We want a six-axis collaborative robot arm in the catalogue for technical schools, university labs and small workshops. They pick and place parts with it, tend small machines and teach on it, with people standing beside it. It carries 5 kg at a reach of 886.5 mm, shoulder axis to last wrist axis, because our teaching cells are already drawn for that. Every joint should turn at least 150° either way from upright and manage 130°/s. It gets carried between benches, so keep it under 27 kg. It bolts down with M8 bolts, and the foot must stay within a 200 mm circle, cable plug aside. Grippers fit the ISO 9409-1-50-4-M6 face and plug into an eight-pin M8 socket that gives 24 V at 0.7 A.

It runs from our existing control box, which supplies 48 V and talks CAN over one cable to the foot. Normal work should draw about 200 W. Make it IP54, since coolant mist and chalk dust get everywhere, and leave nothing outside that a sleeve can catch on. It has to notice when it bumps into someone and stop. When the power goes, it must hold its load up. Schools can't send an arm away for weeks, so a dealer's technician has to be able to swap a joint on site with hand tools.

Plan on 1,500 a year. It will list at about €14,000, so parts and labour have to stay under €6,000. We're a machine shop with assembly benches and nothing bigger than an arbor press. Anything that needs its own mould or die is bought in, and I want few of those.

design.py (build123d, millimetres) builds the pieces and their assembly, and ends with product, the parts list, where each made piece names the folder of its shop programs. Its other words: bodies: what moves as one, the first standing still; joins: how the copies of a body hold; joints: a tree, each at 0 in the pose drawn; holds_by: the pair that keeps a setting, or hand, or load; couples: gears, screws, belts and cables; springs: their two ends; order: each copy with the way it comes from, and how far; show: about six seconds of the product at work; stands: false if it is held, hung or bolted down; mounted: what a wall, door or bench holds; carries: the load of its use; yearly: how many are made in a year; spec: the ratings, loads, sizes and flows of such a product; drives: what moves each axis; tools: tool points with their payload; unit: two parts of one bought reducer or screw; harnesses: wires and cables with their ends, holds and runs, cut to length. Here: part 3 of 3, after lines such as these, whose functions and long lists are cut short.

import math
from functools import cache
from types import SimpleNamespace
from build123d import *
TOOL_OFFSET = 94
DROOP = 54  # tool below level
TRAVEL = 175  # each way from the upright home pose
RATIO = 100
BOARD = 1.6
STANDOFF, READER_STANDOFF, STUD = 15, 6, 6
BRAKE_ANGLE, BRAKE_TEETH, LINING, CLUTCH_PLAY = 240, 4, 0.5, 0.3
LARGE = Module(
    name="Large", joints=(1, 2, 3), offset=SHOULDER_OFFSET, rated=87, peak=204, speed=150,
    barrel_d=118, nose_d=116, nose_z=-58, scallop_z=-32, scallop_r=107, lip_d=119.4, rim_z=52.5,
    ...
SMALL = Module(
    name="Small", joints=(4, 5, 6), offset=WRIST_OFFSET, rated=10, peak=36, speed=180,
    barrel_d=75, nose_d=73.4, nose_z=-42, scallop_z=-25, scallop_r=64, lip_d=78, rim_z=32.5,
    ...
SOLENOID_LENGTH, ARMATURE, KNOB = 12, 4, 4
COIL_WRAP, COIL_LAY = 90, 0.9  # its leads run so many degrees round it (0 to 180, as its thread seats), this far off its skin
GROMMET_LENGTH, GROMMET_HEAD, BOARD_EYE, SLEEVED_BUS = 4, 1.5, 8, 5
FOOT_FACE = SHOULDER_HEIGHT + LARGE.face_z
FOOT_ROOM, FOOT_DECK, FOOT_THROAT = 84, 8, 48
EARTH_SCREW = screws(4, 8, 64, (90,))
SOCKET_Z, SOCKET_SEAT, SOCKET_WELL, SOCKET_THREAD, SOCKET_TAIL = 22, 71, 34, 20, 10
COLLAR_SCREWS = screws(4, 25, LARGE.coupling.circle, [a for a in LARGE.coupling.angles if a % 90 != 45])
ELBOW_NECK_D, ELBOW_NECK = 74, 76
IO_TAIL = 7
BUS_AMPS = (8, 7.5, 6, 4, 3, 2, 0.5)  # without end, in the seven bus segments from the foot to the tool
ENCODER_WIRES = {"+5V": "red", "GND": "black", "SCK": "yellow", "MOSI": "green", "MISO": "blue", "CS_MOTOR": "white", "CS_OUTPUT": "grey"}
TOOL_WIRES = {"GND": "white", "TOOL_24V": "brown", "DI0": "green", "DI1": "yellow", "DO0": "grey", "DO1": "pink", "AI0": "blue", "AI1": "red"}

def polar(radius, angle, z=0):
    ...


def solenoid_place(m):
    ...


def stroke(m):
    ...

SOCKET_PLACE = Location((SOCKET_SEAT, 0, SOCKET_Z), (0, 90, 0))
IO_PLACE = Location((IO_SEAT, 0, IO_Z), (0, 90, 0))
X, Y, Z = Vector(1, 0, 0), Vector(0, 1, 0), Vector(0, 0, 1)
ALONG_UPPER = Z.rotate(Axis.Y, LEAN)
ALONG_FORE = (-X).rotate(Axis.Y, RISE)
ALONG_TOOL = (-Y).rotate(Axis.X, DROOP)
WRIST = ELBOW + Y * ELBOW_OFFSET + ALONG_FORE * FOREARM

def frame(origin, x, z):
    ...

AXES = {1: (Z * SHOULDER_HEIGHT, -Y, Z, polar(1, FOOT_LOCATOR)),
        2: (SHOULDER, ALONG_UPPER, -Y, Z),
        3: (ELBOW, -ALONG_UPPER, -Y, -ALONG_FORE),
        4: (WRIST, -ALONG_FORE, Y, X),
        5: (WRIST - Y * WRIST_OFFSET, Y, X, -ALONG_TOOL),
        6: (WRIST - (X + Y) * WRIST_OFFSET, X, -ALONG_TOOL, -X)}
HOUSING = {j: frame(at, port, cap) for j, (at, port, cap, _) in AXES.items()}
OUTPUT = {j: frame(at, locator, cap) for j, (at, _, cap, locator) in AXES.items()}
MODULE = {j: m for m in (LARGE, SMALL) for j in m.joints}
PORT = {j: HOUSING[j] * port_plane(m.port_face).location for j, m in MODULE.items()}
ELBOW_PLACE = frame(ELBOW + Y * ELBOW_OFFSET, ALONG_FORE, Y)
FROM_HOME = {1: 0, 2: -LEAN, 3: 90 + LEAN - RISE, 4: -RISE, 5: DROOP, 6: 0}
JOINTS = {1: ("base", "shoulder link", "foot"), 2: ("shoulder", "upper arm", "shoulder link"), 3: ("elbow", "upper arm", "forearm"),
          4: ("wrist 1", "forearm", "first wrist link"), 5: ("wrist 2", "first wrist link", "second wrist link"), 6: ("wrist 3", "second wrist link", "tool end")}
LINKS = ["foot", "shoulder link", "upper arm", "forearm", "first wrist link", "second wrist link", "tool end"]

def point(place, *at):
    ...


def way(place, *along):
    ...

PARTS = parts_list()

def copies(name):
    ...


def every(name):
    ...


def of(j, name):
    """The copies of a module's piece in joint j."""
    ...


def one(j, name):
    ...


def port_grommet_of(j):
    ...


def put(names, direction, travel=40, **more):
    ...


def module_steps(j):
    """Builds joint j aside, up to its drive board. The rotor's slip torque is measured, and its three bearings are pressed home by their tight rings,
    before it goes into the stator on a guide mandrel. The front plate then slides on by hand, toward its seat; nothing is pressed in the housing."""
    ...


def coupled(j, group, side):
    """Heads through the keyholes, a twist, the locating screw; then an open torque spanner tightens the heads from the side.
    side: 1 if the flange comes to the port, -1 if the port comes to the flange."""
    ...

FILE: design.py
def collar_steps(j):
    """Each screw of the collar on joint j comes in beside the tube, then down its recess."""
    count = len(COLLAR_SCREWS.angles)
    names = every("Collar screw")[(j - 2) * count:]
    return [*({"put": [name], "path": [list(AXES[j][1] * 45), list(Vector(way(PORT[j], *polar(1, a))) * 90)]} for name, a in zip(names, COLLAR_SCREWS.angles)),
            put(f"Large locating screw-{j + 2}", AXES[j][2], 10)]


def closing_steps(j):
    rear = AXES[j][2]
    return [put(of(j, "cap gasket"), rear, 60), put(of(j, "cap"), rear, 60), put(of(j, "cap washer"), rear, 20), put(of(j, "cap screw"), rear, 20),
            {"put": of(j, "sealing band"), "in_place": "opened"}]


ORDER = [
    *(step for j in JOINTS for step in module_steps(j)),
    *({"group": f"collar {k}", "steps": [{"put": [f"Collar-{k}"]}, put(f"Collar dowel-{k}", -AXES[k + 1][1]), put(f"Large port seal-{k + 3}", -AXES[k + 1][1])]} for k in (1, 2)),
    {"group": "upper arm", "steps": [{"put": ["Upper arm tube-1"]}, put("@collar 1", -ALONG_UPPER), put("@collar 2", ALONG_UPPER)]},
    {"group": "wrist fitting", "steps": [{"put": ["Wrist fitting-1"]}, put("Forearm dowel-2", Y)]},
    {"group": "forearm", "steps": [{"put": ["Elbow-1"]}, put("Trim ring-1", ALONG_FORE), put("Forearm dowel-1", Y), put("Forearm tube-1", ALONG_FORE), put("@wrist fitting", ALONG_FORE),
                                   put(of(3, "coupling screw"), -Y)]},
    {"group": "tool end", "steps": [{"put": ["Tool body-1"]}, put("Tool board-1", -ALONG_TOOL), put(every("Tool board screw"), -ALONG_TOOL), put("Tool socket-1", -X), put("Tool socket cap-1", -X),
                                    put("Tool ring-1", -ALONG_TOOL), put(every("Tool ring screw"), -ALONG_TOOL), put(of(6, "coupling screw"), -ALONG_TOOL)]},
    {"put": ["Foot-1"]}, put("Base socket-1", X), put("Earth screw-1", -Z, 60), put(of(1, "coupling screw"), Z),
    *coupled(1, "@joint 1", 1), *coupled(2, "@joint 2", 1),
    put("@upper arm", ALONG_UPPER), *collar_steps(2), put("@joint 3", ALONG_UPPER), *collar_steps(3),
    *coupled(3, "@forearm", -1),
    put("@joint 4", ALONG_FORE, turn={"at": list(WRIST), "axis": list(-ALONG_FORE), "angle": SMALL.twist}), put("Small locating screw-4", Y, 10), {"put": ["Groove ring-1"], "in_place": "opened"},
    *coupled(4, "@joint 5", -1), *coupled(5, "@joint 6", -1), *coupled(6, "@tool end", -1),
    put("Foot gasket-1", -Z), put("Foot cover-1", -Z), put(every("Foot cover screw"), -Z),
    *(step for j in JOINTS for step in closing_steps(j)),
]


# ---------------------------------------------------------------- wiring
# 48 V: from a slow 8 A breaker in the controller's cabinet through the base socket, 20 A at peak. It runs from drive board to drive
#   board on screw terminals, with the CAN pair beside it. It enters each wrist board by a 5 A fuse, and the tool board by one of 1 A.
#   At the stop button the drives halt the arm, and the cabinet's contactors cut the rail and put a resistor across it.
# Brakes: from the 48 V by a 0.75 A fuse and a peak-and-hold driver with a flywheel diode (J4, a 125 V plug): 0.5 A for 0.1 s, then 0.11 A.
# 12 V 0.5 A: a converter on each drive board, for the gate drivers of bridge and brake. It stops under 37 V, which takes the torque off
#   and drops the brake pin without the processor.
# 5 V 0.6 A and 3.3 V 0.25 A: from the 12 V, for both encoders (J5, SPI), processor, shunt amplifiers and CAN.
# Motors: a three-phase bridge on each drive board (J3). Large joint: 13.5 A and 21 A at peak, 0.156 N m an ampere, on 24 A screw
#   terminals. Small joint: 3.3 A and 5 A at peak, 0.127 N m an ampere, on a 6 A plug.
# 24 V 0.8 A: a converter on the tool board, for the tool socket with its two inputs, two outputs and two analogue inputs (J3).
#   An electronic fuse of 0.9 A lies between it and the socket; the outputs' switches protect themselves, and all four inputs bear the 24 V.
# CAN: a twisted pair of 20 mm lay from plug to plug, also where it is laid up with the power pair in wire tubes and sleeves.
#   Each transceiver lies behind a common-mode choke and a surge diode.
# Every bus is threaded through its joint's grommets on the bench, with the joint at home. In the wire tube its two fine-stranded pairs
#   have no jacket and 5% of slack, and twist by 1200 (AWG18, which bears 1400) or 1620 degrees a metre (AWG20, 1950; AWG26, 3500)
#   each way, which changes the CAN pair's lay by 9%.
#   In foot, upper arm and forearm the bus parts at plugs (15 A, 30 A at peak), which reach out of the tube before the next joint goes on.
#   Between two joints its tail is drawn through the port's window on a cord as they come together, and parts at the board.
BUS_WIRE = ("AWG18 flex",) * 4 + ("AWG20 flex",) * 3
# free lengths; where there are two, of the power pair and the CAN pair, or of the brake's leads before and after their dab
CUT = {LARGE: dict(board=(33, 37), tube=146, port=(105, 105), motor=56, brake=(17, 35), encoder=42), SMALL: dict(board=(24, 26), tube=108, port=(88, 85), motor=24, brake=(14, 28), encoder=25),
       "socket": (62, 62), "foot": (70, 85), "earth": 70, "upper arm": 270, "forearm": 365, "pigtail": 22, "plugs": (22, 20), "tool": (95, 95), "tool socket": 52}
PLUGS, PLUG_PITCH, PLUG_BREAKOUT, PLUGS_AT = ("XT30 2", "JST SM 2"), 8, 31, 53  # the plugs meet this far from a port's face
PAIRS = ("power", "can")


def through(place, *spots):
    return [point(place, *spot) for spot in spots]


def pair_runs(side, hold, lengths, ways):
    """The power pair and the twisted CAN pair, each from its socket to a hold."""
    return [{"via": [f"{pair}_{side}", length, *spots, hold], **({"cover": "twisted"} if pair == "can" else {})} for pair, length, spots in zip(PAIRS, lengths, ways)]


def bus_ends(j, side, number, **more):
    return {f"{pair}_{side}": {"board": one(j, "drive board"), "ref": f"{ref}{number}", "keyed": "each lead reaches only its own socket", "fitted_in_place": True, **more}
            for pair, ref in zip(PAIRS, ("TB", "J"))}


def tube_side(j, side):
    """From joint j's sockets to the grommet in the middle of its board, then down the wire tube, where the joint's turn is taken up."""
    m, ends = MODULE[j], bus_ends(j, side, 1)
    ends[f"power_{side}"]["out"] = way(HOUSING[j], *polar(1, m.sockets["TB1"][2]))
    ways = [through(HOUSING[j], (x / 3, y / 4, m.board_z + m.board_d / 8)) for x, y, _ in (m.sockets["TB1"], m.sockets["J1"])]
    lay = through(HOUSING[j], *(polar(m.tube_bore / 7, 120 * k, m.board_z + (m.face_z - m.board_z) * k / 12) for k in range(1, 12)))
    return ends, [*pair_runs(side, "board_grommet", CUT[m]["board"], ways), {"via": ["board_grommet", CUT[m]["tube"], *lay, "grommet"], "cover": "twisted"}]


def port_side(j, side, hold="grommet", **more):
    """From joint j's board through its notch, down the channel beside the stator and out of the window."""
    m, channel = MODULE[j], MODULE[j].plate_screws.circle / 2
    ways = []
    for ref, turn in (("TB2", 3), ("J2", -3)):
        crest = (polar(channel, m.bus_angle) + Vector(m.sockets[ref][0] + 12, m.sockets[ref][1])) / 2 + Z * (m.board_z + m.board_d / 11)
        ways.append(through(HOUSING[j], crest, polar(channel, m.bus_angle + turn, m.reader_z), polar(channel, m.bus_angle / 2 + turn, m.stop_z), (m.barrel_d / 2, 0, 1)))
    return bus_ends(j, side, 2, **more), pair_runs(side, hold, CUT[m]["port"], ways)


def grommets(j):
    m, middle = MODULE[j], (GROMMET_LENGTH - GROMMET_HEAD) / 2
    return {hold: {"by": one(j, piece), "at": point(HOUSING[j], 0, 0, z), "along": way(HOUSING[j], 0, 0, 1)}
            for hold, piece, z in (("grommet", "wire grommet", m.face_z + middle), ("board_grommet", "board grommet", m.board_z + BOARD / 2))}


def port_grommet(j):
    return {"grommet": {"by": port_grommet_of(j), "at": point(PORT[j], 0, 0, 0), "along": way(PORT[j], 0, 0, 1)}}


def plugs(side, link, place, mate):
    """One half of the two inline pairs that meet at a place; its wires leave along the place's z."""
    other = {"in": "out", "out": "in"}[side]
    return {f"{pair}_{side}": {"body": link, "by": plug, "at": point(place, x * PLUG_PITCH, 0, 0), "out": way(place, 0, 0, 1), "row": way(place, 0, 1 if side == "in" else -1, 0),
                               "mates": f"{mate}.{pair}_{other}"} for pair, plug, x in zip(PAIRS, PLUGS, (-0.5, 0.5))}


def bus(number, after, holds, *sides, name=None):
    """name: of a part that ends at inline plugs."""
    size, amps = BUS_WIRE[number], BUS_AMPS[number]
    return {"name": name or f"Bus {number + 1}", "after": after, "holds": holds, "ends": {key: end for ends, _ in sides for key, end in ends.items()}, "runs": [run for _, runs in sides for run in runs],
            "wires": [["+48V>FEED" if number >= 3 and not name else "+48V", "power_in.1", "power_out.1", f"{size} red", amps], ["GND", "power_in.2", "power_out.2", f"{size} black", amps],
                      ["CANH", "can_in.1", "can_out.1", "AWG26 flex white", 0.05], ["CANL", "can_in.2", "can_out.2", "AWG26 flex blue", 0.05]]}


def base_bus():
    def pins(x, y):
        return {"on": "Base socket-1", "by": "solder", "at": point(SOCKET_PLACE, x, y, -SOCKET_TAIL), "out": [-1, 0, 0], "row": [0, 0, 1], "pitch": 3.5}

    lug, meet = polar(EARTH_SCREW.circle / 2, EARTH_SCREW.angles[0], FOOT_FACE - FOOT_DECK), frame((0, -20, 12), -Y, -X)
    ends = {"power_in": pins(0, 0), "can_in": pins(0, -4.5), "earth_pin": pins(0, 4.5), "earth": {"on": "Earth screw-1", "by": "ring M4", "at": list(lug), "out": list(polar(1, -40)), "row": [0, 0, -1]},
            **plugs("out", "foot", meet * Rot(180, 0, 0), "Bus 1")}
    runs = [{"via": [f"{pair}_in", length, [FOOT_ROOM / 2, y, SOCKET_Z], f"{pair}_out"], **cover} for pair, length, y, cover in zip(PAIRS, CUT["socket"], (0, -4.5), ({}, {"cover": "twisted"}))]
    lead = bus(0, "Earth screw-1", {}, (ends, [*runs, ["earth_pin", CUT["earth"], [FOOT_ROOM / 2, 5, SOCKET_Z], "earth"]]), name="Base lead")
    lead["wires"].append(["PE", "earth_pin.1", "earth.1", "1.5 mm2 green-yellow"])
    tail = pair_runs("in", "grommet", CUT["foot"], [[[-24, -8, 14], [-8, 0, 22]], [[-30, -12, 14], [-8, 4, 20]]])
    return lead, bus(0, one(1, "board grommet"), grommets(1), (plugs("in", "foot", meet, "Base lead"), tail), tube_side(1, "out"))

def arm_bus(j, arm, after, holds, start, spots):
    """The two halves of the bus to joint j: the long lead that lies in an arm's tube with a turn of slack, and the joint's pigtail."""
    name, meet = f"{arm.capitalize()} lead", PORT[j] * Pos(0, 0, PLUGS_AT)

    def tail(side, place, mate, length, *way_there):
        return plugs(side, arm, place, mate), [{"via": ["grommet", length, *way_there, "breakout"], "cover": "twisted, braid"}, *pair_runs(side, "breakout", CUT["plugs"], ([], []))]

    def breakout(place):
        return {"breakout": {"at": point(place, 0, 0, PLUG_BREAKOUT), "along": way(place, 0, 0, 1)}}

    back, slack = meet * Rot(180, 0, 0), through(meet, *(polar(24, 90 * k, 195 - 27 * k) for k in range(6)))
    return (bus(j - 1, after, holds | breakout(meet), start, tail("out", meet, f"Bus {j}", CUT[arm], *spots, *slack), name=name),
            bus(j - 1, port_grommet_of(j), port_grommet(j) | breakout(back), tail("in", back, name, CUT["pigtail"]), port_side(j, "out")))


def tool_bus():
    """A loop of slack lets the tool end be plugged in before it is coupled."""
    ends = {f"{pair}_out": {"board": "Tool board-1", "ref": ref} for pair, ref in zip(PAIRS, ("J1", "J2"))}
    ways = [through(OUTPUT[6], (-4, -6, -64), (2, -17, -66), (15, -12, -67), (18, -2, -70), (12, 4, -72)), through(OUTPUT[6], (-2, 6, -63), (4, 16, -63), (14, 10, -63), (9, -3, -66), (0, -4.5, -72))]
    return bus(6, one(6, "board grommet"), grommets(6), tube_side(6, "in"), (ends, pair_runs("out", "grommet", CUT["tool"], ways)))


def leads(name, after, start, plug, length, spots, wires):
    """One run from a unit to a socket of a board. wires: net, size and colour, amps."""
    return {"name": name, "after": after, "ends": {"unit": start, "plug": plug}, "runs": [["unit", length, *spots, "plug"]],
            "wires": [[net, f"unit.{pin}", f"plug.{pin}", *wire] for pin, (net, *wire) in enumerate(wires, 1)]}


def brake_leads(j):
    """The solenoid seats at any angle, so its leads are long enough for half a turn round it, and leave it midway between the encoder rings.
    A dab of neutral silicone holds them snug on its outer flank."""
    m, board = MODULE[j], one(j, "drive board")
    flank = HOUSING[j] * solenoid_place(m) * Location((0, 0, READER_STANDOFF + BOARD / 2), (0, 0, BRAKE_ANGLE))
    outlet, skin, (wrap, bow) = flank * Rot(0, 0, COIL_WRAP), m.solenoid_d / 2, CUT[m]["brake"]
    coil = {"on": one(j, "solenoid"), "by": "lead", "at": point(outlet, skin, 0, 0), "out": way(outlet, 1, 0, 0), "row": way(outlet, 0, 1, 0), "pitch": 1}
    dab = {"by": "glue", "on": one(j, "solenoid"), "at": point(flank, skin + COIL_LAY, 0, 0), "along": way(flank, 0, -1, 0)}
    return leads(f"Brake {j}", board, coil, {"board": board, "ref": "J4"}, wrap, ["dab", bow], [("COIL", "AWG28 red", 0.11), ("BRAKE", "AWG28 black", 0.11)]) | {"holds": {"dab": dab}}


def module_leads(j):
    """Their sockets stand at the board's edge, on the side where the housing's rim is lowest and leaves them open to the fingers."""
    m, place, board = MODULE[j], HOUSING[j], one(j, "drive board")
    under, slot = m.board_z - 3.5, place * Rot(0, 0, m.leads_angle)
    motor = {"on": one(j, "windings"), "by": "lead", "at": point(slot, m.stator_d / 2 - m.stator_rim, 0, m.stop_z + m.overhang - 1.3), "out": way(slot, 1, 0, 0.6), "row": way(slot, 0, 1, 0), "pitch": 2.5}
    size, terminal, rise = ("AWG14 PTFE", {"out": way(slot, 1, 0, 0)}, through(slot, (m.board_d / 2 - 2, 0, under))) if m is LARGE else ("AWG22 silicone", {}, [])
    return [leads(f"Motor {j}", one(j, "stator"), motor, {"board": board, "ref": "J3", "after": board, **terminal}, CUT[m]["motor"], rise,
                  [(phase, f"{size} {colour}", m.amps) for phase, colour in zip("UVW", ("yellow", "red", "black"))]),
            brake_leads(j),
            leads(f"Encoders {j}", one(j, "encoder board"), {"board": one(j, "encoder board"), "ref": "J1"}, {"board": board, "ref": "J5", "after": board}, CUT[m]["encoder"],
                  through(place, (m.sockets["J5"][0] / 2, m.board_d / 2 - 3, under)), [(net, f"AWG30 {colour}", 0.1) for net, colour in ENCODER_WIRES.items()])]


def tool_leads():
    """The crimped leads pass the socket's thread, and are long enough to get their housing outside the tool body."""
    socket = {"on": "Tool socket-1", "by": "lead", "at": point(OUTPUT[6] * IO_PLACE, 0, 0, -IO_TAIL), "out": way(OUTPUT[6], -1, 0, 0), "row": way(OUTPUT[6], 0, 1, 0), "pitch": 0.8}
    return leads("Tool socket", "Tool socket-1", socket, {"board": "Tool board-1", "ref": "J3", "fitted_in_place": True}, CUT["tool socket"],
                 through(OUTPUT[6], (20, 4, -68), (8, 10, -67), (3, 16, -68), (7, 21.5, -73)), [(net, f"AWG28 {colour}", 0.8 if net in ("GND", "TOOL_24V") else 0.1) for net, colour in TOOL_WIRES.items()])


HARNESSES = [
    *base_bus(),
    bus(1, one(2, "board grommet"), grommets(2), port_side(1, "in", after=one(2, "locating screw")), tube_side(2, "out")),
    *arm_bus(3, "upper arm", port_grommet_of(2), port_grommet(2), port_side(2, "in"), []),
    *arm_bus(4, "forearm", one(3, "board grommet"), grommets(3), tube_side(3, "in"), through(ELBOW_PLACE, (10, 0, -10), (ELBOW_NECK - 20, 0, 0))),
    *(bus(j, one(j, "board grommet"), grommets(j), tube_side(j, "in"), port_side(j + 1, "out", after=one(j, "locating screw"))) for j in (4, 5)),
    tool_bus(),
    *(harness for j in JOINTS for harness in module_leads(j)),
    tool_leads(),
]

if __name__ == "__main__":
    assembly = Compound(children=[
        *copies("Large housing"),  # Large housing
        *copies("Large cap"),  # Large cap
        *copies("Large cap gasket"),  # Large cap gasket
        *copies("Large cap washer"),  # Large cap washer
        *copies("Large cap screw"),  # Large cap screw
        *copies("Large output flange"),  # Large output flange
        *copies("Large flange screw"),  # Large flange screw
        *copies("Large coupling screw"),  # Large coupling screw
        *copies("Large locating screw"),  # Large locating screw
        *copies("Large port seal"),  # Large port seal
        *copies("Large sliding ring"),  # Large sliding ring
        *copies("Large sealing band"),  # Large sealing band
        *copies("Large output bearing outer ring"),  # Large output bearing outer ring
        *copies("Large output bearing inner ring"),  # Large output bearing inner ring
        *copies("Large flange seal"),  # Large flange seal
        *copies("Large plate seal"),  # Large plate seal
        *copies("Large tube seal"),  # Large tube seal
        *copies("Large bearing screw"),  # Large bearing screw
        *copies("Large circular spline"),  # Large circular spline
        *copies("Large spline screw"),  # Large spline screw
        *copies("Large flexspline"),  # Large flexspline
        *copies("Large clamp ring"),  # Large clamp ring
        *copies("Large flexspline screw"),  # Large flexspline screw
        *copies("Large wave generator"),  # Large wave generator
        *copies("Large wave generator screw"),  # Large wave generator screw
        *copies("Large front plate"),  # Large front plate
        *copies("Large shaft seal"),  # Large shaft seal
        *copies("Large front bearing outer ring"),  # Large front bearing outer ring
        *copies("Large front bearing inner ring"),  # Large front bearing inner ring
        *copies("Large rear bearing outer ring"),  # Large rear bearing outer ring
        *copies("Large rear bearing inner ring"),  # Large rear bearing inner ring
        *copies("Large wave washer"),  # Large wave washer
        *copies("Large thrust shim"),  # Large thrust shim
        *copies("Large stator"),  # Large stator
        *copies("Large windings"),  # Large windings
        *copies("Large rotor"),  # Large rotor
        *copies("Large motor shaft"),  # Large motor shaft
        *copies("Large tail bearing outer ring"),  # Large tail bearing outer ring
        *copies("Large tail bearing inner ring"),  # Large tail bearing inner ring
        *copies("Large inner seal"),  # Large inner seal
        *copies("Large wire tube"),  # Large wire tube
        *copies("Large tube flange"),  # Large tube flange
        *copies("Large tube screw"),  # Large tube screw
        *copies("Large wire grommet"),  # Large wire grommet
        *copies("Large rear plate"),  # Large rear plate
        *copies("Large plate screw"),  # Large plate screw
        *copies("Large clutch spring"),  # Large clutch spring
        *copies("Large pressure plate"),  # Large pressure plate
        *copies("Large brake star"),  # Large brake star
        *copies("Large brake lining"),  # Large brake lining
        *copies("Large brake circlip"),  # Large brake circlip
        *copies("Large solenoid"),  # Large solenoid
        *copies("Large brake pin"),  # Large brake pin
        *copies("Large brake spring"),  # Large brake spring
        *copies("Large motor encoder ring"),  # Large motor encoder ring
        *copies("Large motor ring screw"),  # Large motor ring screw
        *copies("Large output encoder ring"),  # Large output encoder ring
        *copies("Large output ring screw"),  # Large output ring screw
        *copies("Large encoder standoff"),  # Large encoder standoff
        *copies("Large encoder board"),  # Large encoder board
        *copies("Large encoder screw"),  # Large encoder screw
        *copies("Large board standoff"),  # Large board standoff
        *copies("Large drive board"),  # Large drive board
        *copies("Large board grommet"),  # Large board grommet
        *copies("Large cap standoff"),  # Large cap standoff
        *copies("Small housing"),  # Small housing
        *copies("Small cap"),  # Small cap
        *copies("Small cap gasket"),  # Small cap gasket
        *copies("Small cap washer"),  # Small cap washer
        *copies("Small cap screw"),  # Small cap screw
        *copies("Small output flange"),  # Small output flange
        *copies("Small flange screw"),  # Small flange screw
        *copies("Small coupling screw"),  # Small coupling screw
        *copies("Small locating screw"),  # Small locating screw
        *copies("Small port seal"),  # Small port seal
        *copies("Small sliding ring"),  # Small sliding ring
        *copies("Small sealing band"),  # Small sealing band
        *copies("Small output bearing outer ring"),  # Small output bearing outer ring
        *copies("Small output bearing inner ring"),  # Small output bearing inner ring
        *copies("Small flange seal"),  # Small flange seal
        *copies("Small plate seal"),  # Small plate seal
        *copies("Small tube seal"),  # Small tube seal
        *copies("Small bearing screw"),  # Small bearing screw
        *copies("Small circular spline"),  # Small circular spline
        *copies("Small spline screw"),  # Small spline screw
        *copies("Small flexspline"),  # Small flexspline
        *copies("Small clamp ring"),  # Small clamp ring
        *copies("Small flexspline screw"),  # Small flexspline screw
        *copies("Small wave generator"),  # Small wave generator
        *copies("Small wave generator screw"),  # Small wave generator screw
        *copies("Small front plate"),  # Small front plate
        *copies("Small shaft seal"),  # Small shaft seal
        *copies("Small front bearing outer ring"),  # Small front bearing outer ring
        *copies("Small front bearing inner ring"),  # Small front bearing inner ring
        *copies("Small rear bearing outer ring"),  # Small rear bearing outer ring
        *copies("Small rear bearing inner ring"),  # Small rear bearing inner ring
        *copies("Small wave washer"),  # Small wave washer
        *copies("Small thrust shim"),  # Small thrust shim
        *copies("Small stator"),  # Small stator
        *copies("Small windings"),  # Small windings
        *copies("Small rotor"),  # Small rotor
        *copies("Small motor shaft"),  # Small motor shaft
        *copies("Small tail bearing outer ring"),  # Small tail bearing outer ring
        *copies("Small tail bearing inner ring"),  # Small tail bearing inner ring
        *copies("Small inner seal"),  # Small inner seal
        *copies("Small wire tube"),  # Small wire tube
        *copies("Small tube flange"),  # Small tube flange
        *copies("Small tube screw"),  # Small tube screw
        *copies("Small wire grommet"),  # Small wire grommet
        *copies("Small rear plate"),  # Small rear plate
        *copies("Small plate screw"),  # Small plate screw
        *copies("Small clutch spring"),  # Small clutch spring
        *copies("Small pressure plate"),  # Small pressure plate
        *copies("Small brake star"),  # Small brake star
        *copies("Small brake lining"),  # Small brake lining
        *copies("Small brake circlip"),  # Small brake circlip
        *copies("Small solenoid"),  # Small solenoid
        *copies("Small brake pin"),  # Small brake pin
        *copies("Small brake spring"),  # Small brake spring
        *copies("Small motor encoder ring"),  # Small motor encoder ring
        *copies("Small motor ring screw"),  # Small motor ring screw
        *copies("Small output encoder ring"),  # Small output encoder ring
        *copies("Small output ring screw"),  # Small output ring screw
        *copies("Small encoder standoff"),  # Small encoder standoff
        *copies("Small encoder board"),  # Small encoder board
        *copies("Small encoder screw"),  # Small encoder screw
        *copies("Small board standoff"),  # Small board standoff
        *copies("Small drive board"),  # Small drive board
        *copies("Small board grommet"),  # Small board grommet
        *copies("Small cap standoff"),  # Small cap standoff
        *copies("Large port grommet"),  # Large port grommet
        *copies("Small port grommet"),  # Small port grommet
        *copies("Foot"),  # Foot
        *copies("Foot cover"),  # Foot cover
        *copies("Foot gasket"),  # Foot gasket
        *copies("Foot cover screw"),  # Foot cover screw
        *copies("Earth screw"),  # Earth screw
        *copies("Base socket"),  # Base socket
        *copies("Collar"),  # Collar
        *copies("Collar screw"),  # Collar screw
        *copies("Collar dowel"),  # Collar dowel
        *copies("Upper arm tube"),  # Upper arm tube
        *copies("Elbow"),  # Elbow
        *copies("Trim ring"),  # Trim ring
        *copies("Forearm tube"),  # Forearm tube
        *copies("Forearm dowel"),  # Forearm dowel
        *copies("Wrist fitting"),  # Wrist fitting
        *copies("Wrist fitting screw"),  # Wrist fitting screw
        *copies("Groove ring"),  # Groove ring
        *copies("Tool ring"),  # Tool ring
        *copies("Tool ring screw"),  # Tool ring screw
        *copies("Tool body"),  # Tool body
        *copies("Tool board"),  # Tool board
        *copies("Tool board screw"),  # Tool board screw
        *copies("Tool socket"),  # Tool socket
        *copies("Tool socket cap"),  # Tool socket cap
    ])

product = {
    "name": "Six-axis collaborative robot arm, 5 kg",
    "yearly": 1500,
    "pieces": {name: line.entry if "bought" in line.entry else {"folder": name.lower().replace(" ", "_"), **line.entry} for name, (line, _) in PARTS.items()},
    "bodies": {body: [f"{name}-{k + 1}" for name, (_, spots) in PARTS.items() for k, (on, _) in enumerate(spots) if on == body]
               for body in LINKS + [f"{joint} {part}" for joint, _, _ in JOINTS.values() for part in ("rotor", "brake star", "brake pin")]},
    # glue is epoxy on stators, rotors and arm tubes, and retaining compound on bearing rings and wire tubes
    "joins": [*([one(j, a), one(j, b), how] for j in JOINTS for a, b, how in (
        ("stator", "housing", "glue"), ("rotor", "motor shaft", "glue"), ("wire tube", "tube flange", "glue"),
        ("inner seal", "motor shaft", "press"), ("tail bearing outer ring", "motor shaft", "press"), ("shaft seal", "front plate", "press"), ("wire grommet", "wire tube", "press"),
        ("front bearing outer ring", "front plate", "glue"), ("front bearing inner ring", "motor shaft", "press"), ("rear bearing inner ring", "motor shaft", "press"))),
        *([port_grommet_of(j), one(j, "housing"), "press"] for j in (2, 3, 4)),
        *([pin, seat, "press"] for pin, seat in zip(every("Collar dowel") + every("Forearm dowel"), ("Collar-1", "Collar-2", "Elbow-1", "Wrist fitting-1"))),
        ["Collar-1", "Upper arm tube-1", "glue"], ["Collar-2", "Upper arm tube-1", "glue"], ["Forearm tube-1", "Elbow-1", "glue"], ["Forearm tube-1", "Wrist fitting-1", "glue"]],
    "joints": [
        # the ranges are the controller's, which also keeps the wrist off the shoulder when the elbow is folded beyond 160 degrees
        *({"name": joint, "type": "hinge", "on": LINKS[j - 1], "moves": LINKS[j], "at": AXES[j][0], "axis": AXES[j][2], "range": [-TRAVEL - FROM_HOME[j], TRAVEL - FROM_HOME[j]]}
          for j, (joint, _, _) in JOINTS.items()),
        *({"name": f"{joint} rotor", "type": "hinge", "on": housing, "moves": f"{joint} rotor", "at": AXES[j][0], "axis": AXES[j][2]} for j, (joint, housing, _) in JOINTS.items()),
        *({"name": f"{joint} brake star", "type": "hinge", "on": f"{joint} rotor", "moves": f"{joint} brake star", "at": AXES[j][0], "axis": AXES[j][2],
           "holds_by": [one(j, "brake lining"), one(j, "brake star")]} for j, (joint, _, _) in JOINTS.items()),
        # the coil holds its pin up only while it has power; without, the spring drops the pin between the star's teeth
        *({"name": f"{joint} brake pin", "type": "slide", "on": housing, "moves": f"{joint} brake pin", "at": point(HOUSING[j] * solenoid_place(MODULE[j]), 0, 0, 0), "axis": -AXES[j][2],
           "range": [0, stroke(MODULE[j])], "holds_by": [one(j, "solenoid"), one(j, "brake pin")]} for j, (joint, housing, _) in JOINTS.items())],
    "springs": [{"copy": one(j, "brake spring"), "from": [housing, point(HOUSING[j] * solenoid_place(MODULE[j]), 0, 0, SOLENOID_LENGTH - 1)],
                 "to": [f"{joint} brake pin", point(HOUSING[j] * solenoid_place(MODULE[j]), 0, 0, stroke(MODULE[j]) + ARMATURE)]} for j, (joint, housing, _) in JOINTS.items()],
    # the flexspline turns against the wave generator; in joints 1 and 2 it is the housing that moves
    "couples": [{"follows": f"{joint} rotor", "drive": joint, "ratio": RATIO if housing == LINKS[j] else -RATIO, "between": [one(j, "wave generator"), one(j, "flexspline")], "unit": True}
                for j, (joint, housing, _) in JOINTS.items()],
    # Rated and peak are the gears'. Stretched out with its payload the arm puts 108 N m on the shoulder: over the rating for full
    # life, under the gear's average limit of 133, and held with 7 of the drive's 13.5 A. There the controller takes 1 s to full speed (1.2 s with the tool turned outward), which
    # keeps the gear under 133 N m and leaves the peak for protective stops. On the way down it keeps the stretched shoulder to 30 degrees a second,
    # from which the brake stops it within 12 degrees even with its friction 40% low.
    "drives": [{"joint": joint, "by": [one(j, "stator"), one(j, "rotor")], "rated": MODULE[j].rated, "peak": MODULE[j].peak, "speed": MODULE[j].speed, "brake": True}
               for j, (joint, _, _) in JOINTS.items()],
    "tools": [{"on": "Tool body-1", "at": point(OUTPUT[6], 0, 0, -TOOL_OFFSET), "payload_kg": 5}],
    "order": ORDER,
    "harnesses": HARNESSES,
    "show": [{"move": {"base": -20, "shoulder": 60, "elbow": -15, "wrist 1": 45, "wrist 2": 90 - DROOP}, "seconds": 1},
             {"move": {"shoulder": 80, "elbow": 10, "wrist 1": 90}, "seconds": 0.7},
             {"move": {"shoulder": 60, "elbow": -15, "wrist 1": 45}, "seconds": 0.7},
             {"move": {"base": 160, "wrist 3": 120}, "seconds": 1.8},
             {"move": {"shoulder": 92, "elbow": -18, "wrist 1": 74}, "seconds": 0.7},
             {"move": {"base": 0, "shoulder": 0, "elbow": 0, "wrist 1": 0, "wrist 2": 0, "wrist 3": 0}, "seconds": 1.6}],
    "carries": [{"on": ["Tool body-1"], "newtons": 50}],
    "stands": False,
    "mounted": ["Foot-1"],
    "spec": {"grams": 24000, "volts": 48, "watts": 200, "ip": 54, "mates": [["Tool body-1", "PCD 50"]]},
}
